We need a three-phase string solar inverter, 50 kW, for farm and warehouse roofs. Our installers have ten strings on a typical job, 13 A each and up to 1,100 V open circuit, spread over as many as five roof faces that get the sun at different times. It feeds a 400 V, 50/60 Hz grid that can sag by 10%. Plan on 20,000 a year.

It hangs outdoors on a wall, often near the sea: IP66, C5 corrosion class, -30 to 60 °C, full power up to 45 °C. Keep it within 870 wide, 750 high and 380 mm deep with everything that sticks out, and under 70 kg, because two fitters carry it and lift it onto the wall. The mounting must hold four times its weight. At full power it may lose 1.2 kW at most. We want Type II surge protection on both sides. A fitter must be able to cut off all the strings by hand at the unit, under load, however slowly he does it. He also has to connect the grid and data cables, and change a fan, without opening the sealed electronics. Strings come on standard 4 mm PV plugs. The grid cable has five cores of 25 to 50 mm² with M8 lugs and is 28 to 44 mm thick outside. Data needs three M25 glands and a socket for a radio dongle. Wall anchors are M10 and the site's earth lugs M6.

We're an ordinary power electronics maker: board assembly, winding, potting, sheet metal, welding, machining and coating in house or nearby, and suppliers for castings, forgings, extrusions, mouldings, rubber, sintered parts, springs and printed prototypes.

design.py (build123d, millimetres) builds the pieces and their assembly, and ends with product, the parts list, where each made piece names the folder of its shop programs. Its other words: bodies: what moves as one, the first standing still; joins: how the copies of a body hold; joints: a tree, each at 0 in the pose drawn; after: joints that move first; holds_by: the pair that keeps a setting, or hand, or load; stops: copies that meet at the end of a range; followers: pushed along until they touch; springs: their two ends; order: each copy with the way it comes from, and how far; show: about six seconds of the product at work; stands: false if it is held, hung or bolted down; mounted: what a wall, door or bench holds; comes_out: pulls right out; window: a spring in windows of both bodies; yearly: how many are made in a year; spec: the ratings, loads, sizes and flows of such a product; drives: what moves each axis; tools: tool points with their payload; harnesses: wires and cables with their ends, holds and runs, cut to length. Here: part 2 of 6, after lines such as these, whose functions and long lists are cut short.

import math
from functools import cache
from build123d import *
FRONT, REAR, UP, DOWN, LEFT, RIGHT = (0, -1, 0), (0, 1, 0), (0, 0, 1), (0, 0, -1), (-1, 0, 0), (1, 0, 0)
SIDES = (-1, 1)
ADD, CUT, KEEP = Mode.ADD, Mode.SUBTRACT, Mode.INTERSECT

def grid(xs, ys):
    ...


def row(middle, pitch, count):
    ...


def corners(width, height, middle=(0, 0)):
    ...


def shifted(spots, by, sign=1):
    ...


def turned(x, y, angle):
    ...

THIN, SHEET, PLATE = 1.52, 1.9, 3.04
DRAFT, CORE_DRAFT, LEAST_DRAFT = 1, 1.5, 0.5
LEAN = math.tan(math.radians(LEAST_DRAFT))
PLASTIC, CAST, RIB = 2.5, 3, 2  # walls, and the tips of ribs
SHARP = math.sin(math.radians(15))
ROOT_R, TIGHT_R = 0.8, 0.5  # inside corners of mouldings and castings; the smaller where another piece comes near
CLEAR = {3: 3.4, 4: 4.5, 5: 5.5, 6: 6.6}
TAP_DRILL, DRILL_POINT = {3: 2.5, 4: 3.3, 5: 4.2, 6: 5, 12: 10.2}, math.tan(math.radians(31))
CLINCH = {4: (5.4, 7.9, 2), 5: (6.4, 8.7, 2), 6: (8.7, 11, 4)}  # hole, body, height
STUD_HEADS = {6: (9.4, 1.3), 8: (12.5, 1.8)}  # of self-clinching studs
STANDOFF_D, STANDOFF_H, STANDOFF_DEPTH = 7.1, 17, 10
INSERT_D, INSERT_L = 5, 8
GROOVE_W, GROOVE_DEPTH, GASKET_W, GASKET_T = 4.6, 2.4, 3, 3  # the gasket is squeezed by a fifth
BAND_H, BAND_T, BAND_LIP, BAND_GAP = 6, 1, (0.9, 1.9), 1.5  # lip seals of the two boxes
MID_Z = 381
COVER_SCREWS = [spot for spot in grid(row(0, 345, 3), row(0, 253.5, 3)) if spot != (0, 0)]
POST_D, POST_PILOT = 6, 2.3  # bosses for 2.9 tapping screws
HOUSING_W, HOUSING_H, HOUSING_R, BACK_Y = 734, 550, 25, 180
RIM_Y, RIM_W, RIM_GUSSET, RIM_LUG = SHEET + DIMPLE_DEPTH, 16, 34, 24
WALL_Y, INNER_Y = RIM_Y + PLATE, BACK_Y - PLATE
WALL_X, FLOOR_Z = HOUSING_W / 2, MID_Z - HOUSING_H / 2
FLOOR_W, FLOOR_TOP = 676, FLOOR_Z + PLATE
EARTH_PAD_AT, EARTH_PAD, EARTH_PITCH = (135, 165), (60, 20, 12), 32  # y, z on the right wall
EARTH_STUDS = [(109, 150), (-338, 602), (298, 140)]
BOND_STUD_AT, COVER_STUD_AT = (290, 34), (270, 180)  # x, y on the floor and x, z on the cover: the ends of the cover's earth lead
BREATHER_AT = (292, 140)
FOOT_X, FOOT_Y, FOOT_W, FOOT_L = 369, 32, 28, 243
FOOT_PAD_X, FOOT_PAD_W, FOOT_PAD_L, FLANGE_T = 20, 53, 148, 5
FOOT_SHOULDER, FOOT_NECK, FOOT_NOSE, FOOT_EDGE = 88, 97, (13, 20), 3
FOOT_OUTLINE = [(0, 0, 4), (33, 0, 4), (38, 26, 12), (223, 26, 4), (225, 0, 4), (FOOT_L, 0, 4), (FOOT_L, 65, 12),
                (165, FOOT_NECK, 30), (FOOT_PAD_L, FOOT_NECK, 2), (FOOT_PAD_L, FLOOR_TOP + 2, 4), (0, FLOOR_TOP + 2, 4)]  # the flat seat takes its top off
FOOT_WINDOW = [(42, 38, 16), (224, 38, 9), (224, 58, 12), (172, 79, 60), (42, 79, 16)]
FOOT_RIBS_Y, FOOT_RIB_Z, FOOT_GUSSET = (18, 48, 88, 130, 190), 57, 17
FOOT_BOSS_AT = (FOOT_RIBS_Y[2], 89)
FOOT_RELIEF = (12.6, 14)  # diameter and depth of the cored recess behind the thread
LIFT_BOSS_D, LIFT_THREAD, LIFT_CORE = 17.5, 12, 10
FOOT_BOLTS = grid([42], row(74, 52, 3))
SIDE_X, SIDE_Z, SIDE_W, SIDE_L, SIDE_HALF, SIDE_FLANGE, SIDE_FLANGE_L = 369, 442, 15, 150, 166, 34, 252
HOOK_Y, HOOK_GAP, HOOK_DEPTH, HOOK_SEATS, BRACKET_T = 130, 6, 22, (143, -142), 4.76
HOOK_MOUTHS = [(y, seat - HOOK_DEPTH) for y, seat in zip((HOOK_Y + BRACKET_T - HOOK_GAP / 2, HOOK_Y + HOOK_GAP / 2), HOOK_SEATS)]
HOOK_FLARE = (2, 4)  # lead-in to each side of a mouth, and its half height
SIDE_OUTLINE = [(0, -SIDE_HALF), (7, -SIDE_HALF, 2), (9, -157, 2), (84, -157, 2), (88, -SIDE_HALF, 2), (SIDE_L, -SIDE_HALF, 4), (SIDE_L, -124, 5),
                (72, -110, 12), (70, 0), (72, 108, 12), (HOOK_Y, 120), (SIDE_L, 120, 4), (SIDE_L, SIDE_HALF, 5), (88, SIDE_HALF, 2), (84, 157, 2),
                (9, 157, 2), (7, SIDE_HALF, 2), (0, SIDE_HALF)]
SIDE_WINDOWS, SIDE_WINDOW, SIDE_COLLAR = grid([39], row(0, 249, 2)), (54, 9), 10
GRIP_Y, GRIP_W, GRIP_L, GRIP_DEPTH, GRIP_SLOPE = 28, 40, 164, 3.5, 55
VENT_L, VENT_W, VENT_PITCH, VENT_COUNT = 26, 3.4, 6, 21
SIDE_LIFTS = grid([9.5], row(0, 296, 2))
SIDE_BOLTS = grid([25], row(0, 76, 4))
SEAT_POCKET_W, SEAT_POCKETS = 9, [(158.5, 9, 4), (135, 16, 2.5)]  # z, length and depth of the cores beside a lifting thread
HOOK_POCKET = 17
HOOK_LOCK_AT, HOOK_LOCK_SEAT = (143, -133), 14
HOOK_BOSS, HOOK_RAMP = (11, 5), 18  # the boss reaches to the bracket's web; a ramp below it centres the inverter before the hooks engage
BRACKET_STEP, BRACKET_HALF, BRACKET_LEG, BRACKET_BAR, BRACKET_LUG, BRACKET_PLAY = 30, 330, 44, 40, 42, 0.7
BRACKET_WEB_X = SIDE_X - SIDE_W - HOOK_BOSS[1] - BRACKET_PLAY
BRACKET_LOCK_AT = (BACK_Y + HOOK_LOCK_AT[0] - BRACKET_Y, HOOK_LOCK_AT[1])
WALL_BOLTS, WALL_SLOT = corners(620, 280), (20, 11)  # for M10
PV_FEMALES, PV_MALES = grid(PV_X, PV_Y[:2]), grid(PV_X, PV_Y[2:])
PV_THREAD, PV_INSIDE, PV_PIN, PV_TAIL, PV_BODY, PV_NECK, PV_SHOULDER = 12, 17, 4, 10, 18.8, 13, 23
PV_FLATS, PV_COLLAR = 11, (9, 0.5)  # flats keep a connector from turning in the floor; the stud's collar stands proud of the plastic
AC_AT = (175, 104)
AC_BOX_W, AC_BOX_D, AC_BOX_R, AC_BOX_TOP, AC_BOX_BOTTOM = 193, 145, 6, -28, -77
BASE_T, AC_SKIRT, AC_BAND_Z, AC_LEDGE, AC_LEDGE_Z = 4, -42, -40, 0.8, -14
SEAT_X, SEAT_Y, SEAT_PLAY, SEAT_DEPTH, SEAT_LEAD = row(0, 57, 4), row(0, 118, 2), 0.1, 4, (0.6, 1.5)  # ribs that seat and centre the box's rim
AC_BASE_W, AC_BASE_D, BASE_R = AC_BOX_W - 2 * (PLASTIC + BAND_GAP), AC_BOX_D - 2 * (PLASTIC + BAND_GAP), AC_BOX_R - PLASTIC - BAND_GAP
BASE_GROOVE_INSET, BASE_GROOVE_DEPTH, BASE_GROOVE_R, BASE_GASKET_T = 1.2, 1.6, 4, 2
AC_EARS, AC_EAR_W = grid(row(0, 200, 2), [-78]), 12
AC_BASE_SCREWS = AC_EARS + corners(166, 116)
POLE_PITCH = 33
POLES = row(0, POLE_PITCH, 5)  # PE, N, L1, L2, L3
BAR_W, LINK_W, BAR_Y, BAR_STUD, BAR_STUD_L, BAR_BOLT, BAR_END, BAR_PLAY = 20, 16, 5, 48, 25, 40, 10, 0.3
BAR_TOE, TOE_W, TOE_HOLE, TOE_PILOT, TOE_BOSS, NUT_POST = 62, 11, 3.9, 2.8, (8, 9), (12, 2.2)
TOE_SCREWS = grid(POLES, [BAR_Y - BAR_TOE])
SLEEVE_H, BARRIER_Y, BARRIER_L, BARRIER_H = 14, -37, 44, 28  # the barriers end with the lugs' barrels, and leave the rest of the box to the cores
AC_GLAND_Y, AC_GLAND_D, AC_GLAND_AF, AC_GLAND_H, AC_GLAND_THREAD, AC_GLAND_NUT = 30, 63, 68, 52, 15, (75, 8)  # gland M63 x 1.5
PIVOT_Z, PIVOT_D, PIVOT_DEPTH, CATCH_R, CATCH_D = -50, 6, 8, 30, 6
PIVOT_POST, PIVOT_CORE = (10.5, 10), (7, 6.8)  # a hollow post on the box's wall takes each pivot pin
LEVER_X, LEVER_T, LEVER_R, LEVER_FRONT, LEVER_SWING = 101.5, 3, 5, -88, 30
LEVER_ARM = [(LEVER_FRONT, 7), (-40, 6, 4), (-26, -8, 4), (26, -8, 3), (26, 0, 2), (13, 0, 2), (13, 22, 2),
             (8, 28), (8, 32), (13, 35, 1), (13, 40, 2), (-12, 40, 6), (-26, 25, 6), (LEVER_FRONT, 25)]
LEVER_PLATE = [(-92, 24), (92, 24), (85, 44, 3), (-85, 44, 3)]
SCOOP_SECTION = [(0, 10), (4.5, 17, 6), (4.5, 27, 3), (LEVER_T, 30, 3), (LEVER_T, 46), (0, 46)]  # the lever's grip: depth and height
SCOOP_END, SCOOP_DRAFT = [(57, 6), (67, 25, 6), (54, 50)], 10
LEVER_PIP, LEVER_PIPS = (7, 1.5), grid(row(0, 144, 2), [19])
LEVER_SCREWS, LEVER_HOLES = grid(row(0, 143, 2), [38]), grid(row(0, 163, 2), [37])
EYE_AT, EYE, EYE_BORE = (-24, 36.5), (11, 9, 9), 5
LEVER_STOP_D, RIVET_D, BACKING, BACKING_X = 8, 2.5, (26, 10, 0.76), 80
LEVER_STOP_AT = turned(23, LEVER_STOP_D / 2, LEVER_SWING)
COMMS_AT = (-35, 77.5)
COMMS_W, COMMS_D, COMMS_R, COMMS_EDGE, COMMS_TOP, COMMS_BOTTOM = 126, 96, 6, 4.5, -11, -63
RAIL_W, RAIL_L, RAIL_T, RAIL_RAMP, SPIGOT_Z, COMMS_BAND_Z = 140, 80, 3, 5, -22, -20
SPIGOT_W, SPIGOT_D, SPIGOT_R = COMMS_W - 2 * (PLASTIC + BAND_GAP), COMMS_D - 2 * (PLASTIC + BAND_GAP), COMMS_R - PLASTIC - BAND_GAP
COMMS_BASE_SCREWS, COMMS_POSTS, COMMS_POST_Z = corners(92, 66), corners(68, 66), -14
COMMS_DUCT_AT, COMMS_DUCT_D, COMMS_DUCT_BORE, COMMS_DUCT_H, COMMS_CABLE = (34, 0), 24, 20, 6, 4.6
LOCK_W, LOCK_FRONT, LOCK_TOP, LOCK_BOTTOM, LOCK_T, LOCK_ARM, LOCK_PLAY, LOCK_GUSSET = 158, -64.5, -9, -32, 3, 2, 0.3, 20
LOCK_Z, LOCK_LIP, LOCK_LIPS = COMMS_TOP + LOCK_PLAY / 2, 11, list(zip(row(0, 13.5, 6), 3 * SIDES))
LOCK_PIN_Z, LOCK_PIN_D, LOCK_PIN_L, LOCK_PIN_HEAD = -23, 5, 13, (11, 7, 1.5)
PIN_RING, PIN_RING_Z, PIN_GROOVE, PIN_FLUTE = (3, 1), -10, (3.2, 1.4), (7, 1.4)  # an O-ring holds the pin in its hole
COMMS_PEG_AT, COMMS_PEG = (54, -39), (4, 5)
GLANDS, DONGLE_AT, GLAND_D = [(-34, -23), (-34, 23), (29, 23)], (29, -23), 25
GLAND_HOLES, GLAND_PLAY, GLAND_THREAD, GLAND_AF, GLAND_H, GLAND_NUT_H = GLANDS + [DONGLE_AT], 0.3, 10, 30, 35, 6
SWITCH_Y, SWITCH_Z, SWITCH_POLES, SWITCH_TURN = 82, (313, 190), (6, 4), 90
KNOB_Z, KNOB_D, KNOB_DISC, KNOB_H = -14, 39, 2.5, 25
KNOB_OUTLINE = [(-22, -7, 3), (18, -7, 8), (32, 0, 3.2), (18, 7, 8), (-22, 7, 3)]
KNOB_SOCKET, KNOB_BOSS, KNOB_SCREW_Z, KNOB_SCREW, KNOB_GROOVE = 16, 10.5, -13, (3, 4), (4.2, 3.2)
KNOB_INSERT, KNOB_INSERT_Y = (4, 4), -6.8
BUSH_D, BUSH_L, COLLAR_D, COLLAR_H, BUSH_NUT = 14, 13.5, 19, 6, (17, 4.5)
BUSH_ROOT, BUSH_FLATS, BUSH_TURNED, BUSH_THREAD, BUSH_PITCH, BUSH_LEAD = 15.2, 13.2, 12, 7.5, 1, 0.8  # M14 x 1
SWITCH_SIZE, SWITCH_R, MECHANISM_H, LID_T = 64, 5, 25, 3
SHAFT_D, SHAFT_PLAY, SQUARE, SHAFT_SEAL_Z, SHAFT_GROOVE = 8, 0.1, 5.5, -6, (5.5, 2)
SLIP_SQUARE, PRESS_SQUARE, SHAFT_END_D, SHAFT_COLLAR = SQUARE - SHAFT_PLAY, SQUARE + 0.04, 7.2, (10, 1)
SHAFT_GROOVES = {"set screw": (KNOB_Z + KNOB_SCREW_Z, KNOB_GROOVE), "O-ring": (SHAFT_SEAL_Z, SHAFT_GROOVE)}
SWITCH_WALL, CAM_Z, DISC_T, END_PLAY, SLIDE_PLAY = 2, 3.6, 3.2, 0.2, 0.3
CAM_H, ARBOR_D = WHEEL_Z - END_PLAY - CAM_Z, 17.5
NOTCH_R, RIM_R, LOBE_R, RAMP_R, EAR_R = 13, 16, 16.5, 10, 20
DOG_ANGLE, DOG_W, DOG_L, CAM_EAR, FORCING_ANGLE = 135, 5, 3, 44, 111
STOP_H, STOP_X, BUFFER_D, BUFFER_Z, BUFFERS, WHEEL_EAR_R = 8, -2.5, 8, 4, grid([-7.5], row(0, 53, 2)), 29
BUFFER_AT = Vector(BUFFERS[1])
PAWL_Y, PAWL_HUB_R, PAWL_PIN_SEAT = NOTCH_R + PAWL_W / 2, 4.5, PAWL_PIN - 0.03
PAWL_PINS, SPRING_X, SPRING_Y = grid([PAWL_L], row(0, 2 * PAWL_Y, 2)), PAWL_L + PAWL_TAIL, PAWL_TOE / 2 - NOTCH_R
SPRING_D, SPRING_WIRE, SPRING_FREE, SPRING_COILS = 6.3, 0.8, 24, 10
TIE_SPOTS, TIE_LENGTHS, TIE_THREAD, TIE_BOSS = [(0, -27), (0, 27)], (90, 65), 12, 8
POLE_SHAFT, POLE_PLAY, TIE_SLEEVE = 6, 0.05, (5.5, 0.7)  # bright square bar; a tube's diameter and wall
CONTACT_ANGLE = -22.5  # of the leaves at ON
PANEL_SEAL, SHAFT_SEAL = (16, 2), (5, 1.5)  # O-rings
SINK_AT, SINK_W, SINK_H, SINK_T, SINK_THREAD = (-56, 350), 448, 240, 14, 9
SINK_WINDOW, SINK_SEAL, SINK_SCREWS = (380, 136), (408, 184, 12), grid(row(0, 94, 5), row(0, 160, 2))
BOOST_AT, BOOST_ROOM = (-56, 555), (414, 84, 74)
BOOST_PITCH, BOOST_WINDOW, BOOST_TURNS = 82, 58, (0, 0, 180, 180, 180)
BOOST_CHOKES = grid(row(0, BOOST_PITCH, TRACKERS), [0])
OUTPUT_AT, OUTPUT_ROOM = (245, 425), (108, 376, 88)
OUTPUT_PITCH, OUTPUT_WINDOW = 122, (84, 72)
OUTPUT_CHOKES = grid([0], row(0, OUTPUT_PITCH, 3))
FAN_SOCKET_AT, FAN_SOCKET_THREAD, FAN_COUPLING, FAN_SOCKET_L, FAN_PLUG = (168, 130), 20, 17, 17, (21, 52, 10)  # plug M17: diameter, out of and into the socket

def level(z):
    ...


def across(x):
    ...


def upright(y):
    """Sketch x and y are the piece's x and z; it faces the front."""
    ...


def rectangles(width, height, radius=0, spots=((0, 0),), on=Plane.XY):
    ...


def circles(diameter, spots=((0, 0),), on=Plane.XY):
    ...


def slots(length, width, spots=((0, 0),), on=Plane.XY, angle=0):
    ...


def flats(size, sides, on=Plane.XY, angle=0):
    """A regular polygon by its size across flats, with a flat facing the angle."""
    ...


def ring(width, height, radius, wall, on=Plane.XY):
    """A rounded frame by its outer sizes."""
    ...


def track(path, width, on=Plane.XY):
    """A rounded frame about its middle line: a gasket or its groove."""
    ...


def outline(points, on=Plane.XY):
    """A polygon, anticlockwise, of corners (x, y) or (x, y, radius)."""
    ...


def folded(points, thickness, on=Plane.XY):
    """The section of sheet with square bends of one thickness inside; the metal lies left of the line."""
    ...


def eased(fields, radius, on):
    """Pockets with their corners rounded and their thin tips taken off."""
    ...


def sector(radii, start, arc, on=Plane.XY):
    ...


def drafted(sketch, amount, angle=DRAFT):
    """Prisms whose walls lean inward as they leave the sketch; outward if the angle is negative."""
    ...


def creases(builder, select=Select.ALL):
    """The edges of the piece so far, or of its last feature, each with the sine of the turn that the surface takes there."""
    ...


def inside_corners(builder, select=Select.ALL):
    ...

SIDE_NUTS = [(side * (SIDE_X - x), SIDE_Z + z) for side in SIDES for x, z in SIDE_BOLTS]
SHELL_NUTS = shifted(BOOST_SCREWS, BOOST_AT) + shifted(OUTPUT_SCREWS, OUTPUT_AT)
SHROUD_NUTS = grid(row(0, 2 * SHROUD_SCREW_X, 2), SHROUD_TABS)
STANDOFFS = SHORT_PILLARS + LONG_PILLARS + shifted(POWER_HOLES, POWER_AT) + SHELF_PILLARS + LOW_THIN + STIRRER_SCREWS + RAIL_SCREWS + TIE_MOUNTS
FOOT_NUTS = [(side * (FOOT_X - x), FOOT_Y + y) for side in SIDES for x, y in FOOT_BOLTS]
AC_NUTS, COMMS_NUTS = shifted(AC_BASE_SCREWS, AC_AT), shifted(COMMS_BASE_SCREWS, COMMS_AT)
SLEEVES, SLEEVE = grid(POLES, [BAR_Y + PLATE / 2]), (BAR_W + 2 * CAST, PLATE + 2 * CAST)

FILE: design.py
# ---- Housing
def make_housing_wall():
    depth = INNER_Y - WALL_Y
    with BuildPart() as wall:
        extrude(ring(HOUSING_W, HOUSING_H, HOUSING_R, SHEET), depth)
        extrude(rectangles(FLOOR_W, 2 * PLATE, spots=[(0, -HOUSING_H / 2)]), depth, mode=CUT)
        bushes = [(z - MID_Z, INNER_Y - SWITCH_Y) for z in SWITCH_Z]
        with BuildSketch(across(-WALL_X)):  # flats keep the isolators from turning
            with Locations(*bushes):
                Circle((BUSH_ROOT + SHAFT_PLAY) / 2)
            add(rectangles(BUSH_FLATS + SHAFT_PLAY, 2 * BUSH_D, spots=bushes), mode=KEEP)
        extrude(amount=SHEET, mode=CUT)
    return wall.part


def pv_shanks(play=0, spots=((0, 0),)):
    with BuildSketch() as sketch:
        add(circles(PV_THREAD + play, spots))
        add(rectangles(PV_FLATS + play, 2 * PV_THREAD, spots=spots), mode=KEEP)
    return sketch.sketch


def make_housing_floor():
    middle = (0, (WALL_Y + INNER_Y) / 2)
    holes = [(PV_THREAD + GLAND_PLAY, [BREATHER_AT]), (CLINCH[6][0], FOOT_NUTS), (CLINCH[5][0], AC_NUTS),
             (CLINCH[4][0], COMMS_NUTS), (6, [BOND_STUD_AT]), (COMMS_DUCT_D + 1, shifted([COMMS_DUCT_AT], COMMS_AT)), (TOE_BOSS[0] + 2, shifted(TOE_SCREWS, AC_AT))]
    with BuildPart() as floor:
        extrude(rectangles(FLOOR_W, INNER_Y - WALL_Y, spots=[middle]), PLATE)
        for diameter, spots in holes:
            extrude(circles(diameter, spots), PLATE, mode=CUT)
        extrude(pv_shanks(GLAND_PLAY, PV_FEMALES + PV_MALES), PLATE, mode=CUT)
        extrude(rectangles(SLEEVE[0] + 1, SLEEVE[1] + 4, 2, shifted(SLEEVES, AC_AT)), PLATE, mode=CUT)
    return floor.part


def make_back_plate():
    holes = [(CLINCH[6][0], SIDE_NUTS), (CLINCH[5][0], SHELL_NUTS), (CLINCH[4][0], SHROUD_NUTS), (STANDOFF_D, STANDOFFS), (6, EARTH_STUDS),
             (CLEAR[5], shifted(SINK_SCREWS, SINK_AT)), (BOOST_WINDOW, shifted(BOOST_CHOKES, BOOST_AT)), (FAN_SOCKET_THREAD + GLAND_PLAY, [FAN_SOCKET_AT])]
    soles = Plane((0, -MID_Z, 0))  # heights count from the soles of the feet
    with BuildPart() as plate:
        extrude(rectangles(HOUSING_W, HOUSING_H, HOUSING_R), PLATE)
        extrude(rectangles(*SINK_WINDOW, 6, [SINK_AT], soles), PLATE, mode=CUT)
        extrude(rectangles(*OUTPUT_WINDOW, 6, shifted(OUTPUT_CHOKES, OUTPUT_AT), soles), PLATE, mode=CUT)
        for diameter, spots in holes:
            extrude(circles(diameter, spots, soles), PLATE, mode=CUT)
    return plate.part


def rim_blank():
    with BuildPart() as frame:
        extrude(rectangles(HOUSING_W, HOUSING_H, HOUSING_R), PLATE)
        with BuildSketch() as opening:
            Rectangle(HOUSING_W - 2 * RIM_W, HOUSING_H - 2 * RIM_W)
            chamfer(opening.vertices(), RIM_GUSSET)
            with Locations(*[spot for spot in COVER_SCREWS if 0 in spot]):
                Rectangle(RIM_LUG, RIM_LUG, mode=CUT)
            fillet(opening.vertices(), 6)
        extrude(amount=PLATE, mode=CUT)
    return frame.part


def make_rim_frame():
    with BuildPart() as frame:
        add(rim_blank())
        extrude(circles(CLINCH[5][0], COVER_SCREWS), PLATE, mode=CUT)
    return frame.part


def make_earth_pad():
    with BuildPart() as pad:
        extrude(rectangles(*EARTH_PAD[:2]), EARTH_PAD[2])
        extrude(circles(6, grid(row(0, EARTH_PITCH, 2), [0])), EARTH_PAD[2], mode=CUT)
    return pad.part


# ---- Feet, side plates, wall bracket
def foot_hull(inset, blend):
    """What the foot's sloping shoulder and bevelled nose leave, so far inside its skin."""
    nose_x, nose_y = FOOT_NOSE
    with BuildPart() as hull:
        section = [(inset, 0), (FOOT_W, 0), (FOOT_W, FLOOR_Z), (FOOT_PAD_X + inset, FLOOR_Z), (FOOT_PAD_X + inset, FOOT_NECK - inset - 1, 2), (inset, FOOT_SHOULDER - inset, blend)]
        extrude(outline(section, upright(0)), -FOOT_L)
        plan = [(nose_x + inset, -1), (FOOT_W, -1), (FOOT_W, FOOT_L), (inset, FOOT_L), (inset, nose_y + inset, 2 * blend)]
        extrude(outline(plan), FLOOR_Z, mode=KEEP)
    return hull.part


def flange(reach, root, bolts_x, on):
    """The section of a cast flange: flat where it sits, drafted under the bolts' heads."""
    return outline([(root, 0), (reach, 0), (reach, FLANGE_T - LEAN * (reach - bolts_x), 1), (root, FLANGE_T + LEAN * (bolts_x - root))], on)


@cache
def foot_casting():
    """It is drawn along x: smooth outside, ribbed pockets toward the middle of the machine."""
    with BuildSketch() as frame:
        add(outline(FOOT_OUTLINE))
        add(outline(FOOT_WINDOW), mode=CUT)
    with BuildPart() as pockets:
        with BuildSketch() as fields:
            offset(frame.sketch, -CAST)
            add(rectangles(RIB, 2 * FLOOR_Z, spots=grid(FOOT_RIBS_Y, [0])), mode=CUT)
            add(rectangles(2 * FOOT_RIBS_Y[0], RIB, spots=grid((0, FOOT_L), [FOOT_RIB_Z])), mode=CUT)
            add(rectangles(2 * FOOT_L, 2 * FLANGE_T, spots=[(0, FLOOR_Z)]), mode=CUT)
            add(circles(FOOT_RELIEF[0] + 2 * RIB, [FOOT_BOSS_AT]), mode=CUT)
        extrude(eased(fields.sketch, 1.6, across(FOOT_W)), CAST - FOOT_W, taper=CORE_DRAFT)
        add(foot_hull(CAST, 0), mode=KEEP)
        fillet([edge for edge, turn in creases(pockets) if turn > SHARP and edge.center().X < FOOT_W - 0.1], ROOT_R)
    with BuildPart() as pad:
        extrude(flange(FOOT_PAD_W, FOOT_W, FOOT_BOLTS[0][0], Plane((0, 0, FLOOR_Z), x_dir=RIGHT, z_dir=REAR)), FOOT_PAD_L)
        extrude(outline([(FOOT_W, 0), (FOOT_PAD_W, 0.5, 3), (FOOT_PAD_W, FOOT_PAD_L - 0.5, 3), (FOOT_W, FOOT_PAD_L)]), FLOOR_Z, mode=KEEP)
    with BuildPart() as gusset:
        under = FLOOR_Z - FLANGE_T
        web = [(FOOT_W, under - FOOT_GUSSET - 3), (FOOT_W + 1, under - 3, FOOT_GUSSET - 5), (FOOT_W + FOOT_GUSSET, under - 2), (FOOT_W + FOOT_GUSSET, under + 1), (FOOT_W, under + 1)]
        extrude(outline(web, upright(0)), -CAST)
        extrude(outline([(FOOT_W, 0), (FOOT_PAD_W, 0.5), (FOOT_PAD_W, CAST - 0.7), (FOOT_W, CAST)]), FLOOR_Z, mode=KEEP)
    with BuildPart() as foot:
        add(drafted(outline(FOOT_OUTLINE, across(FOOT_W)), -FOOT_W))
        add(drafted(outline(FOOT_WINDOW, across(FOOT_W)), -FOOT_W, -CORE_DRAFT), mode=CUT)
        fillet(foot.edges().group_by(Axis.X)[0], FOOT_EDGE)
        add(foot_hull(0, 2 * FOOT_EDGE), mode=KEEP)
        add([pad.part, gusset.part])
        add(drafted(circles(LIFT_BOSS_D, [FOOT_BOSS_AT], across(FOOT_W)), -FOOT_W - 1))
        fillet(inside_corners(foot, Select.LAST), TIGHT_R)
        add(pockets.part, mode=CUT)
        add(drafted(circles(FOOT_RELIEF[0], [FOOT_BOSS_AT], across(FOOT_W - FOOT_RELIEF[1])), FOOT_RELIEF[1], -CORE_DRAFT), mode=CUT)
        fillet(inside_corners(foot, Select.LAST), ROOT_R)
        extrude(circles(LIFT_CORE, [FOOT_BOSS_AT], across(-1)), FOOT_W + 1, taper=CORE_DRAFT, mode=CUT)
        extrude(circles(CLEAR[6], FOOT_BOLTS, level(under - 1)), FLANGE_T + 1, taper=-CORE_DRAFT, mode=CUT)
    return foot.part


def make_left_foot():
    with BuildPart() as foot:
        add(foot_casting())
        extrude(circles(LIFT_THREAD, [FOOT_BOSS_AT], across(-1)), FOOT_W + 1, mode=CUT)  # M12 for a carrying handle
    return foot.part


def make_right_foot():
    with BuildPart() as foot:
        mirror(make_left_foot(), Plane.YZ)
    return foot.part


@cache
def side_plate_casting():
    """It is drawn along x: grip with vents, two ears with hooks, two lifting threads."""
    grip = [(GRIP_Y, 0)]
    lift_corners = [(y - LIFT_BOSS_D / 2, z + side * LIFT_BOSS_D / 2) for side, (y, z) in zip(SIDES, SIDE_LIFTS)]
    with BuildPart() as foot:
        extrude(flange(SIDE_FLANGE, SIDE_W, SIDE_BOLTS[0][0], Plane.XY), SIDE_HALF, both=True)
        extrude(rectangles(4 * FLANGE_T, SIDE_FLANGE_L, on=across(SIDE_W)), SIDE_FLANGE, both=True, taper=DRAFT, mode=KEEP)
    with BuildPart() as cores:
        for z, length, depth in SEAT_POCKETS:
            add(drafted(rectangles(SEAT_POCKET_W, length, 2, grid([SIDE_W / 2], (-z, z)), upright(0)), -depth, 3 * CORE_DRAFT))
        fillet([edge for edge, turn in creases(cores) if turn > SHARP and edge.center().Y > ROOT_R], ROOT_R)
    with BuildSketch(across(SIDE_W)) as hooks:
        half, (flare, lead) = HOOK_GAP / 2, HOOK_FLARE
        flank = [(half + flare, -lead), (half, lead), (half, HOOK_DEPTH)]
        with Locations(*HOOK_MOUTHS):
            Polygon(*[(side * y, z) for side in SIDES for y, z in flank[::side]], align=None)
    with BuildPart() as ramp:
        toe, heel, crest = 2 * CAST - SIDE_HALF, HOOK_LOCK_AT[1], SIDE_W + HOOK_BOSS[1]
        add(drafted(rectangles(PLASTIC, 2 * (heel - toe), spots=[(SIDE_L - CAST / 2, toe + HOOK_RAMP / 2)], on=across(SIDE_W)), HOOK_BOSS[1], 2 * CORE_DRAFT))
        extrude(outline([(SIDE_W, toe), (crest, toe + HOOK_RAMP), (crest, heel - 1), (SIDE_W, heel)], upright(0)), -SIDE_L, mode=KEEP)
    with BuildPart() as plate:
        add(drafted(outline(SIDE_OUTLINE, across(SIDE_W)), -SIDE_W))
        with BuildSketch() as fields:
            offset(outline(SIDE_OUTLINE), -CAST)
            add(rectangles(2 * FLANGE_T, 2 * SIDE_HALF), mode=CUT)
            add(rectangles(2 * LIFT_BOSS_D, 2 * LIFT_BOSS_D, LIFT_BOSS_D / 2, lift_corners), mode=CUT)
            add(rectangles(HOOK_GAP + 2 * CAST + 1, SIDE_HALF, spots=HOOK_MOUTHS), mode=CUT)
            add(rectangles(20, 22, spots=shifted([HOOK_LOCK_AT], (0, 5))), mode=CUT)
        extrude(eased(fields.sketch, 2.5, across(SIDE_W)), CAST - SIDE_W, taper=2 * CORE_DRAFT, mode=CUT)
        extrude(rectangles(SIDE_WINDOW[0] + 2 * CAST, SIDE_WINDOW[1] + 2 * CAST, 2 + CAST, SIDE_WINDOWS, across(CAST)), SIDE_COLLAR - CAST, taper=CORE_DRAFT)
        add(drafted(slots(GRIP_L + 2 * RIB, GRIP_W + 4 * RIB, shifted(grip, (-RIB, 0)), across(CAST), 90), GRIP_DEPTH + RIB - CAST, 2 * CORE_DRAFT))
        add(drafted(slots(GRIP_L, GRIP_W, grip, across(0), 90), GRIP_DEPTH, GRIP_SLOPE), mode=CUT)
        fillet([edge for edge, turn in creases(plate, Select.LAST) if abs(turn) > SHARP], 5)
        fillet(inside_corners(plate), ROOT_R)
        add(drafted(circles(HOOK_BOSS[0], [HOOK_LOCK_AT], across(SIDE_W)), HOOK_BOSS[1], 2 * CORE_DRAFT))
        fillet(inside_corners(plate, Select.LAST), TIGHT_R)
        add([foot.part, ramp.part])
        extrude(rectangles(*SIDE_WINDOW, 2, SIDE_WINDOWS, across(0)), SIDE_COLLAR, taper=2 * CORE_DRAFT, mode=CUT)
        extrude(rectangles(VENT_L, VENT_W, 1, grid([GRIP_Y], row(0, VENT_PITCH, VENT_COUNT)), across(0)), SIDE_COLLAR, mode=CUT)
        extrude(circles(LIFT_CORE, SIDE_LIFTS, across(0)), SIDE_W, taper=CORE_DRAFT, mode=CUT)
        extrude(rectangles(HOOK_GAP + 1, HOOK_POCKET, 1.5, shifted(HOOK_MOUTHS, (0, HOOK_DEPTH + CAST + HOOK_POCKET / 2)), across(SIDE_W)), CAST - SIDE_W, taper=2 * CORE_DRAFT, mode=CUT)
        fillet(inside_corners(plate, Select.LAST), TIGHT_R)
        add(cores.part, mode=CUT)
        add(drafted(hooks.sketch, -SIDE_W, -2 * CORE_DRAFT), mode=CUT)
        extrude(circles(8, [HOOK_LOCK_AT], across(HOOK_LOCK_SEAT)), -HOOK_LOCK_SEAT, taper=-CORE_DRAFT, mode=CUT)
        extrude(circles(CLEAR[4], [HOOK_LOCK_AT], across(SIDE_W + HOOK_BOSS[1])), -SIDE_W, taper=-DRAFT, mode=CUT)
        extrude(circles(CLEAR[6], SIDE_BOLTS, upright(FLANGE_T + 1)), FLANGE_T + 1, taper=-CORE_DRAFT, mode=CUT)
    return plate.part


def make_left_side_plate():
    with BuildPart() as plate:
        add(side_plate_casting())
        extrude(circles(LIFT_THREAD, SIDE_LIFTS, across(0)), SIDE_W, mode=CUT)  # M12 for lifting eyes
    return plate.part


def make_right_side_plate():
    with BuildPart() as plate:
        mirror(make_left_side_plate(), Plane.YZ)
    return plate.part


def make_wall_bracket():
    """An H that lies on the wall; four lugs step off it to the tongues for the hooks."""
    top, bottom = HOOK_SEATS[0] - HOOK_DEPTH + BRACKET_LUG, HOOK_SEATS[1] - HOOK_DEPTH
    tip, web, back, relief = SIDE_X - 1, BRACKET_WEB_X - BRACKET_T, BRACKET_STEP - BRACKET_T, 2.5 * BRACKET_T
    section = [(-tip, 0), (-web, 0), (-web, back), (web, back), (web, 0), (tip, 0)]
    low, high = HOOK_SEATS[1] + BRACKET_T, bottom + BRACKET_LUG
    lock_tab = [(0, low, 2), (relief, low), (relief, high), (0, high, 2)]
    with BuildPart() as bracket:
        extrude(folded(section, BRACKET_T, level(bottom)), top - bottom)
        extrude(rectangles(2 * relief, BRACKET_LUG, 2, [(0, seat + BRACKET_LUG / 2) for seat in HOOK_SEATS], across(0)), tip, both=True, mode=CUT)
        for side in SIDES:
            extrude(outline(lock_tab, across(side * web)), side * BRACKET_T)
        with BuildSketch(upright(0)):
            add(rectangles(2 * BRACKET_LEG, top - bottom - 2 * BRACKET_LUG, 3, grid(row(0, 2 * (BRACKET_HALF + BRACKET_LEG), 2), [(top + bottom) / 2])))
            add(rectangles(2 * (BRACKET_HALF - BRACKET_LEG), top - bottom - BRACKET_BAR, 10, grid([0], (bottom, top))))
            add(slots(*WALL_SLOT, WALL_BOLTS))
        extrude(amount=-BRACKET_STEP, mode=CUT)
        extrude(circles(4, [BRACKET_LOCK_AT], across(0)), BRACKET_WEB_X, both=True, mode=CUT)
    return bracket.part


# ---- AC box
def base_seal(width, depth):
    """The middle line of the gasket between a base and the housing."""
    inset = BASE_GROOVE_INSET + GROOVE_W / 2
    return width - 2 * inset, depth - 2 * inset, BASE_GROOVE_R


AC_SEAL, COMMS_SEAL = base_seal(AC_BASE_W, AC_BASE_D), base_seal(COMMS_W, COMMS_D)
LEVER_BOSSES = shifted(LEVER_SCREWS, (0, PIVOT_Z))


def seat_rib(rim, claw):
    """A rib on the base's wall, for a rim so far out along x. The lever draws the rim up against its shoulder, and its tail centres the box.

    On the long walls a claw outside the rim keeps them from bowing off the seal.
    """
    inside, outside, root = rim - PLASTIC - SEAT_PLAY, rim + SEAT_PLAY, rim - 2 * PLASTIC
    (flare, rise), tip, lean = SEAT_LEAD, AC_BOX_TOP - SEAT_DEPTH, 2 * LEAN * (SEAT_DEPTH - SEAT_LEAD[1])
    tail = [(root, 0), (root, tip), (inside - flare, tip), (inside - lean, tip + rise), (inside, AC_BOX_TOP)]
    nose = [(outside, AC_BOX_TOP), (outside + lean, tip + rise), (outside + flare, tip), (outside + RIB, tip)] if claw else [(rim, AC_BOX_TOP)]
    with BuildPart() as rib:
        extrude(rectangles(3 * rim, PLASTIC), tip, taper=LEAST_DRAFT)
        extrude(outline([*tail, *nose, (nose[-1][0] - LEAN * tip, 0)], Plane.XZ), PLASTIC, both=True, mode=KEEP)
    return rib.part


def make_ac_base():
    """The five-pole feed-through: sleeves up into the housing, barriers and a skirt down into the box.

    Each bar is held at both ends: its toe is screwed into a blind boss, and its nut stands on a post on the sleeve.
    """
    boss_y, post_top = LEVER_FRONT + LEVER_T + BACKING[2], BAR_BOLT - BASE_T - CLINCH[6][1] / 2
    long_rib, short_rib = seat_rib(AC_BOX_D / 2, claw=True), seat_rib(AC_BOX_W / 2, claw=False)
    with BuildPart() as base:
        extrude(rectangles(AC_BASE_W, AC_BASE_D, BASE_R, on=level(AC_SKIRT)), -AC_SKIRT, taper=-LEAST_DRAFT)
        extrude(rectangles(AC_BASE_W - 2 * PLASTIC, AC_BASE_D - 2 * PLASTIC, 1.5, on=level(AC_SKIRT)), -AC_SKIRT - BASE_T, taper=LEAST_DRAFT, mode=CUT)
        barriers = grid(row(0, POLE_PITCH, len(POLES) - 1), [BARRIER_Y])
        add(drafted(slots(BARRIER_L, RIB, barriers, level(-BASE_T), 90), -BARRIER_H, LEAST_DRAFT))
        for side in SIDES:
            extrude(circles(CATCH_D, [(0, PIVOT_Z + CATCH_R)], across(side * AC_BASE_W / 2)), side * (LEVER_X - AC_BASE_W / 2), taper=LEAST_DRAFT)
        extrude(circles(2 * INSERT_D, LEVER_BOSSES, upright(-AC_BASE_D / 2)), -boss_y - AC_BASE_D / 2, taper=DRAFT)
        fillet(inside_corners(base), ROOT_R)
        with BuildSketch() as ears:
            for side, spot in zip(SIDES, AC_EARS):
                SlotCenterPoint((Vector(spot) + (side * (AC_BASE_W / 2 - 1), 2 - AC_BASE_D / 2)) / 2, spot, AC_EAR_W)
        add(drafted(ears.sketch, -BASE_T))
        extrude(rectangles(*SLEEVE, 2, SLEEVES), SLEEVE_H, taper=DRAFT)
        extrude(circles(TOE_BOSS[0], TOE_SCREWS), TOE_BOSS[1], taper=DRAFT)
        extrude(track(AC_SEAL, GROOVE_W), -BASE_GROOVE_DEPTH, mode=CUT)
        extrude(circles(STUD_HEADS[8][0] + 2, grid(POLES, [BAR_Y - BAR_STUD]), level(-BASE_T)), BASE_T / 2, taper=DRAFT, mode=CUT)
        fillet(inside_corners(base), TIGHT_R)
        with BuildPart():
            extrude(rectangles(AC_BASE_W + 2 * AC_LEDGE, AC_BASE_D + 2 * AC_LEDGE, BASE_R + AC_LEDGE, on=level(AC_LEDGE_Z)), -AC_LEDGE_Z, taper=-LEAST_DRAFT)
            extrude(rectangles(AC_BASE_W, AC_BASE_D, BASE_R), AC_LEDGE_Z, mode=CUT)
        for side in SIDES:
            add([Pos(x, 0) * Rot(0, 0, 90 * side) * long_rib for x in SEAT_X] + [Pos(0, y) * Rot(0, 0, 90 + 90 * side) * short_rib for y in SEAT_Y])
        add(drafted(rectangles(*NUT_POST, TIGHT_R, grid(POLES, [BAR_Y + PLATE + CAST / 2]), level(SLEEVE_H)), post_top - SLEEVE_H, LEAST_DRAFT))
        add(drafted(circles(TOE_PILOT, TOE_SCREWS, level(-BASE_T)), BASE_T + TOE_BOSS[1] - RIB, LEAST_DRAFT), mode=CUT)
        add(drafted(circles(INSERT_D, LEVER_BOSSES, upright(boss_y)), boss_y + AC_BASE_D / 2 + 1, LEAST_DRAFT), mode=CUT)
        for side in SIDES:
            add(drafted(circles(PLASTIC, [(0, PIVOT_Z + CATCH_R)], across(side * LEVER_X)), side * (AC_BASE_W / 2 - LEVER_X)), mode=CUT)
        add(drafted(rectangles(BAR_W + 2 * ROOT_R, PLATE + BAR_PLAY, ROOT_R, SLEEVES, level(-BASE_T)), BASE_T + SLEEVE_H, -LEAST_DRAFT), mode=CUT)
        with Locations(*[(x, BAR_Y, -BASE_T) for x in POLES]):
            add(make_terminal_bar(), mode=CUT)
        extrude(circles(CLEAR[5], AC_BASE_SCREWS), -BASE_T, mode=CUT)
    return base.part


def make_terminal_bar():
    """The foot carries a stud M8 for the grid cable's lug; the upright reaches into the housing. A pull of 190 N on the stud gives 110 MPa beside it."""
    foot, top = BAR_TOE + TOE_W / 2, BAR_BOLT + BAR_END
    flank = [(TOE_W / 2, -foot, 4), (TOE_W / 2, -BAR_STUD - BAR_W / 2, 3), (BAR_W / 2, -BAR_STUD - 4, 8), (BAR_W / 2, -BAR_STUD)]
    with BuildPart() as bar:
        extrude(folded([(-BAR_STUD, -PLATE), (PLATE, -PLATE), (PLATE, top)], PLATE, across(0)), BAR_W / 2, both=True)
        extrude(outline([(side * x, *rest) for side in SIDES for x, *rest in flank[::side]]), -PLATE)
        fillet(bar.edges().filter_by(Axis.Y).group_by(Axis.Z)[-1], 3)
        extrude(circles(TOE_HOLE, [(0, -BAR_TOE)]), -PLATE, mode=CUT)
        extrude(circles(8, [(0, -BAR_STUD)]), -PLATE, mode=CUT)
        extrude(circles(CLINCH[6][0], [(0, BAR_BOLT)], upright(0)), -PLATE, mode=CUT)
    return bar.part


def gasket(path, thickness):
    with BuildPart() as seal:
        extrude(track(path, GASKET_W), thickness)
    return seal.part


def band_seal(width, depth, radius):
    """A band round the base, whose lip the box bends in by about 0.5; it leans toward the weather, so that a jet of water shuts it tighter."""
    rise = BAND_H / 2
    with BuildPart() as seal:
        for root, tip, mode in ((BAND_T, BAND_LIP[1], ADD), (0, BAND_LIP[0], CUT)):
            plan = rectangles(width + 2 * root, depth + 2 * root, radius + root, on=level(rise))
            extrude(plan, -rise, mode=mode)
            add(drafted(plan, rise, -math.degrees(math.atan((tip - root) / rise))), mode=mode)
    return seal.part


def make_ac_base_gasket():
    return gasket(AC_SEAL, BASE_GASKET_T)


def make_ac_box_seal():
    return band_seal(AC_BASE_W, AC_BASE_D, BASE_R)


def tub(width, depth, radius, edge, top, bottom):
    mouth = Plane((0, 0, top), x_dir=RIGHT, z_dir=DOWN)
    with BuildPart() as room:
        extrude(rectangles(width - 2 * PLASTIC, depth - 2 * PLASTIC, radius - PLASTIC, on=mouth), top - bottom - PLASTIC, taper=DRAFT)
        fillet(room.edges().group_by(Axis.Z)[0], max(edge - PLASTIC, ROOT_R))
    with BuildPart() as shell:
        extrude(rectangles(width, depth, radius, on=mouth), top - bottom, taper=DRAFT)
        fillet(shell.edges().group_by(Axis.Z)[0], edge)
        add(room.part, mode=CUT)
    return shell.part


def make_ac_box():
    gland, stop, face = [(0, AC_GLAND_Y)], shifted([LEVER_STOP_AT], (0, PIVOT_Z)), LEVER_X - LEVER_T - SLIDE_PLAY
    with BuildPart() as box:
        add(tub(AC_BOX_W, AC_BOX_D, AC_BOX_R, PLASTIC, AC_BOX_TOP, AC_BOX_BOTTOM))
        floor, post_x = AC_BOX_BOTTOM + PLASTIC, AC_BOX_W / 2 - PLASTIC - PIVOT_DEPTH / 2
        for side in SIDES:
            add(drafted(rectangles(*PIVOT_POST, 1, [(side * post_x, 0)], level(floor - 1)), PIVOT_Z + PIVOT_D - floor, LEAST_DRAFT))
            add(drafted(rectangles(*PIVOT_CORE, 1, [(side * post_x, 0)], level(AC_BOX_BOTTOM)), PIVOT_Z - AC_BOX_BOTTOM - PIVOT_D / 2 - RIB, LEAST_DRAFT), mode=CUT)
            extrude(circles(2 * PIVOT_D - 2, [(0, PIVOT_Z)], across(side * face)), -side * LEVER_T)
            extrude(circles(LEVER_STOP_D, stop, across(side * LEVER_X)), -side * 2 * LEVER_T, taper=-DRAFT)
        fillet(inside_corners(box), TIGHT_R)
        for side in SIDES:
            extrude(circles(PIVOT_D, [(0, PIVOT_Z)], across(side * face)), -side * (PIVOT_DEPTH + LEVER_T), mode=CUT)
            add(drafted(circles(LEVER_STOP_D - 2 * RIB, stop, across(side * LEVER_X)), side * (AC_BOX_W / 2 - LEVER_X)), mode=CUT)
        fillet(inside_corners(box), TIGHT_R)
        extrude(circles(AC_GLAND_D + GLAND_PLAY, gland, level(AC_BOX_BOTTOM)), PLASTIC, mode=CUT)  # gland hole M63
    return box.part


def lever_plan(inset):
    """The arms spread by the draft as they leave the front."""
    front = LEVER_FRONT + inset
    near, far = (LEVER_X - inset + y * math.tan(math.radians(DRAFT)) for y in (front, -front))
    return outline([(-near, front, LEVER_R - inset), (near, front, LEVER_R - inset), (far, -front), (-far, -front)])

def lever_scoop(wall):
    """The hollow of the grip, or the swelling that a wall makes behind it."""
    ends = [(side * (x + wall), *rest) for side in SIDES for x, *rest in SCOOP_END[::side]]
    with BuildPart() as scoop:
        add(drafted(outline(ends, upright(LEVER_FRONT)), -3 * LEVER_T, SCOOP_DRAFT))
        extrude(outline([(LEVER_FRONT + wall + depth, *rest) for depth, *rest in SCOOP_SECTION], across(0)), LEVER_X, both=True, mode=KEEP)
        split(bisect_by=level(LEVER_PLATE[2][1]), keep=Keep.BOTTOM)
    return scoop.part


def make_ac_lever():
    """A stirrup about the box's pivots; its hooks draw the box up on the pins of the base."""
    back = LEVER_FRONT + LEVER_T
    with BuildPart() as lever:
        extrude(lever_plan(0) - lever_plan(LEVER_T), 2 * CATCH_R, both=True)
        extrude(outline(LEVER_ARM, across(0)), AC_BOX_W, both=True, mode=KEEP)
        extrude(outline(LEVER_PLATE, upright(back)), LEVER_T)
        add(lever_scoop(LEVER_T))
        add(lever_scoop(0), mode=CUT)
        add(drafted(rectangles(*EYE[:2], 2, [EYE_AT], upright(back)), EYE[2]))  # eye for a wire seal
        add(drafted(circles(LEVER_PIP[0], LEVER_PIPS, upright(LEVER_FRONT)), LEVER_PIP[1], 20))
        add(drafted(circles(LEVER_PIP[0] - LEVER_T, LEVER_PIPS, upright(back)), LEVER_PIP[1], 20), mode=CUT)
        fillet(inside_corners(lever), ROOT_R)
        add(drafted(circles(EYE_BORE, [EYE_AT], upright(back + LEVER_T)), LEVER_T + EYE[2], -LEAST_DRAFT), mode=CUT)
        extrude(circles(CLEAR[4], LEVER_SCREWS, upright(back)), LEVER_T, mode=CUT)
        extrude(circles(RIVET_D + 0.1, LEVER_HOLES, upright(back)), LEVER_T, mode=CUT)
        with BuildSketch(across(0)):
            Circle((PIVOT_D + SLIDE_PLAY) / 2)
            add(sector((CATCH_R - CATCH_D / 2, CATCH_R + CATCH_D / 2), 45, 45))
            SlotCenterPoint((CATCH_R / 2, CATCH_R), (0, CATCH_R), CATCH_D)  # the jaw's straight edge is a ramp that ends level
        extrude(amount=AC_BOX_W, both=True, mode=CUT)
    return lever.part


def make_lever_backing():
    """A strip behind the lever that seats on the lock screw's insert."""
    with BuildPart() as strip:
        extrude(rectangles(*BACKING[:2], 2), BACKING[2] / 2, both=True)
        for diameter, spots in ((CLEAR[4], LEVER_SCREWS), (RIVET_D + 0.1, LEVER_HOLES)):
            extrude(circles(diameter, shifted(spots[1:], (BACKING_X, LEVER_SCREWS[1][1]), -1)), BACKING[2], both=True, mode=CUT)
    return strip.part


def make_lever_pin():
    with BuildPart() as pin:
        extrude(circles(2 * PIVOT_D - 2), 1.5)
        extrude(circles(PIVOT_D + 0.05), -LEVER_T - 2 * SLIDE_PLAY - PIVOT_DEPTH)
        chamfer(pin.edges().sort_by(Axis.Z)[0], 0.5)
    return pin.part


# ---- Comms box
def lock_rails(side, between):
    """The two rails above (1) or below (-1) the joint; their front ends are ramps, on which the lock draws the box up."""
    half = RAIL_L / 2
    section = [(-half, 0), (half, 0), (half, side * RAIL_T), (RAIL_RAMP - half, side * RAIL_T), (-half, side * RAIL_T / 2)]
    with BuildPart() as rails:
        extrude(outline(shifted(section[::side], (0, COMMS_TOP)), across(0)), RAIL_W, both=True)
        extrude(rectangles(RAIL_W, RAIL_L, 2) - rectangles(between, COMMS_D), SPIGOT_Z, mode=KEEP)
    return rails.part


def make_comms_base():
    with BuildPart() as base:
        extrude(rectangles(COMMS_W, COMMS_D, COMMS_R), -BASE_T, taper=DRAFT)
        extrude(rectangles(SPIGOT_W, SPIGOT_D, SPIGOT_R, on=level(SPIGOT_Z)), -SPIGOT_Z - BASE_T, taper=-LEAST_DRAFT)
        add(lock_rails(1, SPIGOT_W - PLASTIC))
        extrude(rectangles(SPIGOT_W - 2 * PLASTIC, SPIGOT_D - 2 * PLASTIC, 1, on=level(SPIGOT_Z)), -SPIGOT_Z - BASE_T, taper=LEAST_DRAFT, mode=CUT)
        extrude(circles(POST_D, COMMS_POSTS, level(-BASE_T)), COMMS_POST_Z + BASE_T, taper=DRAFT)
        fillet(inside_corners(base), ROOT_R)
        extrude(circles(COMMS_DUCT_D, [COMMS_DUCT_AT]), COMMS_DUCT_H, taper=DRAFT)  # lines the cable's hole in the floor
        extrude(circles(COMMS_DUCT_BORE, [COMMS_DUCT_AT], level(-BASE_T)), BASE_T + COMMS_DUCT_H, taper=DRAFT, mode=CUT)
        extrude(track(COMMS_SEAL, GROOVE_W), -BASE_GROOVE_DEPTH, mode=CUT)
        fillet(inside_corners(base), TIGHT_R)
        add(drafted(circles(POST_PILOT, COMMS_POSTS, level(COMMS_POST_Z)), -COMMS_POST_Z - PLASTIC, LEAST_DRAFT), mode=CUT)
        fillet(inside_corners(base, Select.LAST), ROOT_R)
        extrude(circles(CLEAR[4], COMMS_BASE_SCREWS), -BASE_T, mode=CUT)
    return base.part


def make_duct_plug():
    """A slit bung round the cable, which keeps the housing shut while the comms box is off."""
    with BuildPart() as plug:
        add(drafted(circles(COMMS_DUCT_D), 2, 5) + drafted(circles(COMMS_DUCT_BORE + 0.2), -COMMS_DUCT_H))
        Hole(COMMS_CABLE / 2)
        extrude(rectangles(COMMS_DUCT_D, 0.6, spots=[(COMMS_DUCT_D / 2, 0)]), COMMS_DUCT_H, both=True, mode=CUT)
    return plug.part


def make_comms_base_gasket():
    return gasket(COMMS_SEAL, BASE_GASKET_T)


def make_comms_box_seal():
    return band_seal(SPIGOT_W, SPIGOT_D, SPIGOT_R)


def make_comms_box():
    pin, boss_y = [(0, LOCK_PIN_Z)], LOCK_FRONT + LOCK_T
    with BuildPart() as box:
        add(tub(COMMS_W, COMMS_D, COMMS_R, COMMS_EDGE, COMMS_TOP, COMMS_BOTTOM))
        add(drafted(circles(COMMS_PEG[0], [COMMS_PEG_AT], level(COMMS_BOTTOM)), -COMMS_PEG[1], 10))
        add(lock_rails(-1, COMMS_W - PLASTIC))
        extrude(circles(2 * LOCK_PIN_D, pin, upright(1 - COMMS_D / 2)), 1 - COMMS_D / 2 - boss_y, taper=DRAFT)
        fillet(inside_corners(box), ROOT_R)
        add(drafted(circles(LOCK_PIN_D, pin, upright(LOCK_FRONT)), -LOCK_PIN_L - LOCK_T, LEAST_DRAFT), mode=CUT)
        extrude(circles(GLAND_D + GLAND_PLAY, GLAND_HOLES, level(COMMS_BOTTOM)), PLASTIC, mode=CUT)  # gland holes M25
    return box.part


def make_comms_lock():
    """A fork that slides over the rails of base and box and holds them together; its lips stand above and below in turn."""
    inner, length = RAIL_W / 2 + LOCK_PLAY, RAIL_L / 2 - LOCK_FRONT - 1
    lip, root, gap = COMMS_W / 2 + 1, inner + LOCK_ARM - TIGHT_R, RAIL_T + LOCK_PLAY / 2
    with BuildPart() as lock:
        front = [(7 - LOCK_W / 2, LOCK_BOTTOM, 2), (LOCK_W / 2 - 7, LOCK_BOTTOM, 2), (LOCK_W / 2, LOCK_BOTTOM + 6, 2), (LOCK_W / 2, LOCK_TOP, 1),
                 (-LOCK_W / 2, LOCK_TOP, 1), (-LOCK_W / 2, LOCK_BOTTOM + 6, 2)]
        extrude(outline(front, upright(LOCK_FRONT)), -LOCK_T)
        extrude(rectangles(LOCK_W, LOCK_T, spots=[(0, LOCK_FRONT + LOCK_T / 2)], on=level(LOCK_Z)), LOCK_TOP - LOCK_BOTTOM, both=True, taper=LEAST_DRAFT, mode=KEEP)
        arms = grid(row(0, 2 * inner + LOCK_ARM, 2), [(RAIL_L - length) / 2])
        for side in SIDES:
            add(drafted(rectangles(LOCK_ARM, length, spots=arms, on=level(LOCK_Z)), side * (gap + LOCK_ARM)))
        for y, side in LOCK_LIPS:
            lips = grid(row(0, lip + root, 2), [y])
            extrude(rectangles(root - lip, LOCK_LIP, 1, lips, level(LOCK_Z + side * gap)), side * LOCK_ARM, taper=DRAFT)
        fillet(inside_corners(lock), TIGHT_R)
        gusset = [(root, LOCK_FRONT + 1), (LOCK_W / 2 - 1, LOCK_FRONT + 1), (root, LOCK_FRONT + LOCK_T + LOCK_GUSSET)]
        for side in SIDES:
            add(drafted(outline([(side * x, y) for x, y in gusset[::side]], level(LOCK_Z)), -LOCK_ARM))
        extrude(circles(LOCK_PIN_D + LOCK_PLAY, [(0, LOCK_PIN_Z)], upright(LOCK_FRONT)), -LOCK_T, mode=CUT)
    return lock.part


def make_lock_pin():
    with BuildPart() as pin:
        extrude(slots(*LOCK_PIN_HEAD[:2]), LOCK_PIN_HEAD[2])
        fillet(pin.edges().group_by(Axis.Z)[-1], ROOT_R)
        extrude(circles(LOCK_PIN_D - TIGHT_R), -LOCK_PIN_L)
        chamfer(pin.edges().sort_by(Axis.Z)[0], ROOT_R)
        with BuildSketch(level(PIN_RING_Z)):
            Circle(LOCK_PIN_D / 2)
            Circle(PIN_GROOVE[0] / 2, mode=CUT)
        extrude(amount=PIN_GROOVE[1] / 2, both=True, mode=CUT)
        for side in SIDES:
            add(drafted(slots(*PIN_FLUTE, [(0, -1 - PIN_FLUTE[0] / 2)], upright(side * ROOT_R), 90), -side * RIB, -CORE_DRAFT), mode=CUT)
        fillet(inside_corners(pin), LOCK_PLAY)
    return pin.part


# ---- Isolators
def knob_moulding():
    with BuildPart() as knob:
        extrude(circles(KNOB_D), -KNOB_DISC)
        add(drafted(outline(KNOB_OUTLINE), -KNOB_H))
        fillet(knob.edges().group_by(Axis.Z)[0], 2)
        with BuildSketch() as pockets:
            offset(outline([corner[:2] for corner in KNOB_OUTLINE]), -PLASTIC)
            Rectangle(KNOB_BOSS, KNOB_D, mode=CUT)
        add(drafted(eased(pockets.sketch, 1.2, Plane.XY), PLASTIC - KNOB_H), mode=CUT)
        add(drafted(rectangles(SQUARE, SQUARE, 1), PLASTIC - KNOB_H, LEAST_DRAFT), mode=CUT)
        fillet(inside_corners(knob), TIGHT_R)
        add(drafted(rectangles(SQUARE, SQUARE, TIGHT_R, on=level(-KNOB_SOCKET)), KNOB_SOCKET, -LEAST_DRAFT), mode=CUT)
    return knob.part


def make_knob():
    with BuildPart() as knob:
        add(knob_moulding())
        extrude(circles(KNOB_INSERT[0], [(0, KNOB_SCREW_Z)], upright(0)), KNOB_D / 2, mode=CUT)  # for the set screw's insert, from below
    return knob.part


def switch_casting():
    """A cup with the bush through the wall, two blocks that stop the cam and seat the wheel's buffers, and a rib that guides the pawls' spring."""
    top, room = level(MECHANISM_H), SWITCH_SIZE - 2 * SWITCH_WALL
    groove, seat_x, wall_y = 0.8 * PANEL_SEAL[1], BUFFER_AT.X - BUFFER_D / 2 - SWITCH_WALL, (room + SWITCH_WALL) / 2
    near, far = (turned(r, 0, DOG_ANGLE - CAM_EAR / 2) for r in (LOBE_R + TIGHT_R, EAR_R + SWITCH_WALL))
    stop = [(*near, TIGHT_R), (STOP_X, LOBE_R + SWITCH_WALL, 1), (STOP_X, wall_y), (seat_x, wall_y), (seat_x, far[1] + SWITCH_WALL, 3), (*far, 1)]
    with BuildSketch(top) as hollow:
        Rectangle(room, room)
        add(slots(2 * TIE_BOSS, TIE_BOSS, [(x, y + side * TIE_BOSS / 2) for side, (x, y) in zip(SIDES, TIE_SPOTS)], angle=90), mode=CUT)
        fillet([corner for corner in hollow.vertices() if abs(corner.Y) > room / 2 - 0.1], 1.5)
    with BuildPart() as housing:
        add(drafted(rectangles(SWITCH_SIZE, SWITCH_SIZE, SWITCH_R, on=top), -MECHANISM_H))
        add(drafted(hollow.sketch, CAST - MECHANISM_H), mode=CUT)
        for side in SIDES:
            add(drafted(outline([(x, side * y, *radius) for x, y, *radius in stop[::side]], level(CAST)), STOP_H))
        extrude(slots(12, SWITCH_WALL, [(SPRING_X - SPRING_D / 2 - SLIDE_PLAY - SWITCH_WALL / 2, 0)], level(CAST), 90), SPRING_D, taper=2 * CORE_DRAFT)
        extrude(circles(2 * NOTCH_R - 2, on=level(CAST)), CAM_Z - CAST, taper=30)
        extrude(circles(PANEL_SEAL[0] + 2.5 * PANEL_SEAL[1]), groove, taper=2 * CORE_DRAFT, mode=CUT)
        with BuildSketch(level(groove)) as bush:
            Circle(BUSH_ROOT / 2)
            Rectangle(2 * BUSH_D, BUSH_FLATS, mode=KEEP)
        add(drafted(bush.sketch, -BUSH_L - groove))
        add(drafted(circles(CLEAR[4] + 1, TIE_SPOTS), MECHANISM_H - TIE_THREAD, 2 * CORE_DRAFT), mode=CUT)
        fillet(inside_corners(housing), TIGHT_R)
        add(drafted(circles(BUFFER_D + END_PLAY, BUFFERS, level(BUFFER_Z)), MECHANISM_H, -DRAFT)
            + drafted(circles(SHAFT_COLLAR[0] + 2 * TIGHT_R, on=level(CAM_Z - SHAFT_COLLAR[1])), CAST, -2 * CORE_DRAFT), mode=CUT)
        fillet(inside_corners(housing, Select.LAST), TIGHT_R)
        add(drafted(circles(TAP_DRILL[4] - 0.1, TIE_SPOTS, top), -TIE_THREAD, CORE_DRAFT), mode=CUT)
        add(drafted(circles(SHAFT_D - 0.3, on=level(CAM_Z)), -CAM_Z - BUSH_L, CORE_DRAFT), mode=CUT)
    return housing.part


def make_switch_housing():
    r, shoulder = BUSH_D / 2, BUSH_TURNED - BUSH_L
    with BuildPart() as housing:
        add(switch_casting())
        revolve(outline([(r - BUSH_LEAD, -BUSH_L), (BUSH_D, -BUSH_L), (BUSH_D, shoulder), (r, shoulder), (r, BUSH_LEAD - BUSH_L)], Plane.XZ), Axis.Z, mode=CUT)
        Hole(SHAFT_D / 2)
        extrude(circles(4, TIE_SPOTS), MECHANISM_H, mode=CUT)
        extrude(circles(PAWL_PIN_SEAT, PAWL_PINS), CAST, mode=CUT)
    return housing.part


def make_switch_shaft():
    with BuildPart() as shaft:
        extrude(flats(SLIP_SQUARE, 4, level(KNOB_Z)), -KNOB_SOCKET)
        extrude(circles(SHAFT_END_D, on=level(KNOB_Z)), -KNOB_SOCKET, mode=KEEP)
        extrude(circles(SHAFT_D - SHAFT_PLAY, on=level(KNOB_Z)), CAM_Z - KNOB_Z)
        extrude(flats(PRESS_SQUARE, 4, level(CAM_Z)), CAM_H - 1)
        extrude(circles(SHAFT_COLLAR[0], on=level(CAM_Z)), -SHAFT_COLLAR[1])
        for z, (floor, width) in SHAFT_GROOVES.values():
            with BuildSketch(level(z)):
                Circle(SHAFT_D / 2)
                Circle(floor / 2, mode=CUT)
            extrude(amount=width / 2, both=True, mode=CUT)
    return shaft.part


def square_hole():
    """With relieved corners."""
    with BuildSketch(Plane.XY.rotated((0, 0, -DOG_ANGLE))) as sketch:
        Rectangle(SQUARE, SQUARE)
        add(circles(1.2, corners(SQUARE - 0.7, SQUARE - 0.7)))
    return sketch.sketch


def shaft_section(play=0, on=Plane.XY):
    return rectangles(POLE_SHAFT + play, POLE_SHAFT + play, TIGHT_R, on=on)


def wheel_socket():
    return shaft_section(POLE_PLAY, Plane.XY.rotated((0, 0, CONTACT_ANGLE - DOG_ANGLE)))


def make_pole_shaft(length):
    """Runs from the latch wheel through all rotors. A hand's 5 N m on a welded pole give 110 MPa in it, and twist it by 1.4 degrees at most."""
    with BuildPart() as shaft:
        extrude(shaft_section(), length)
    return shaft.part
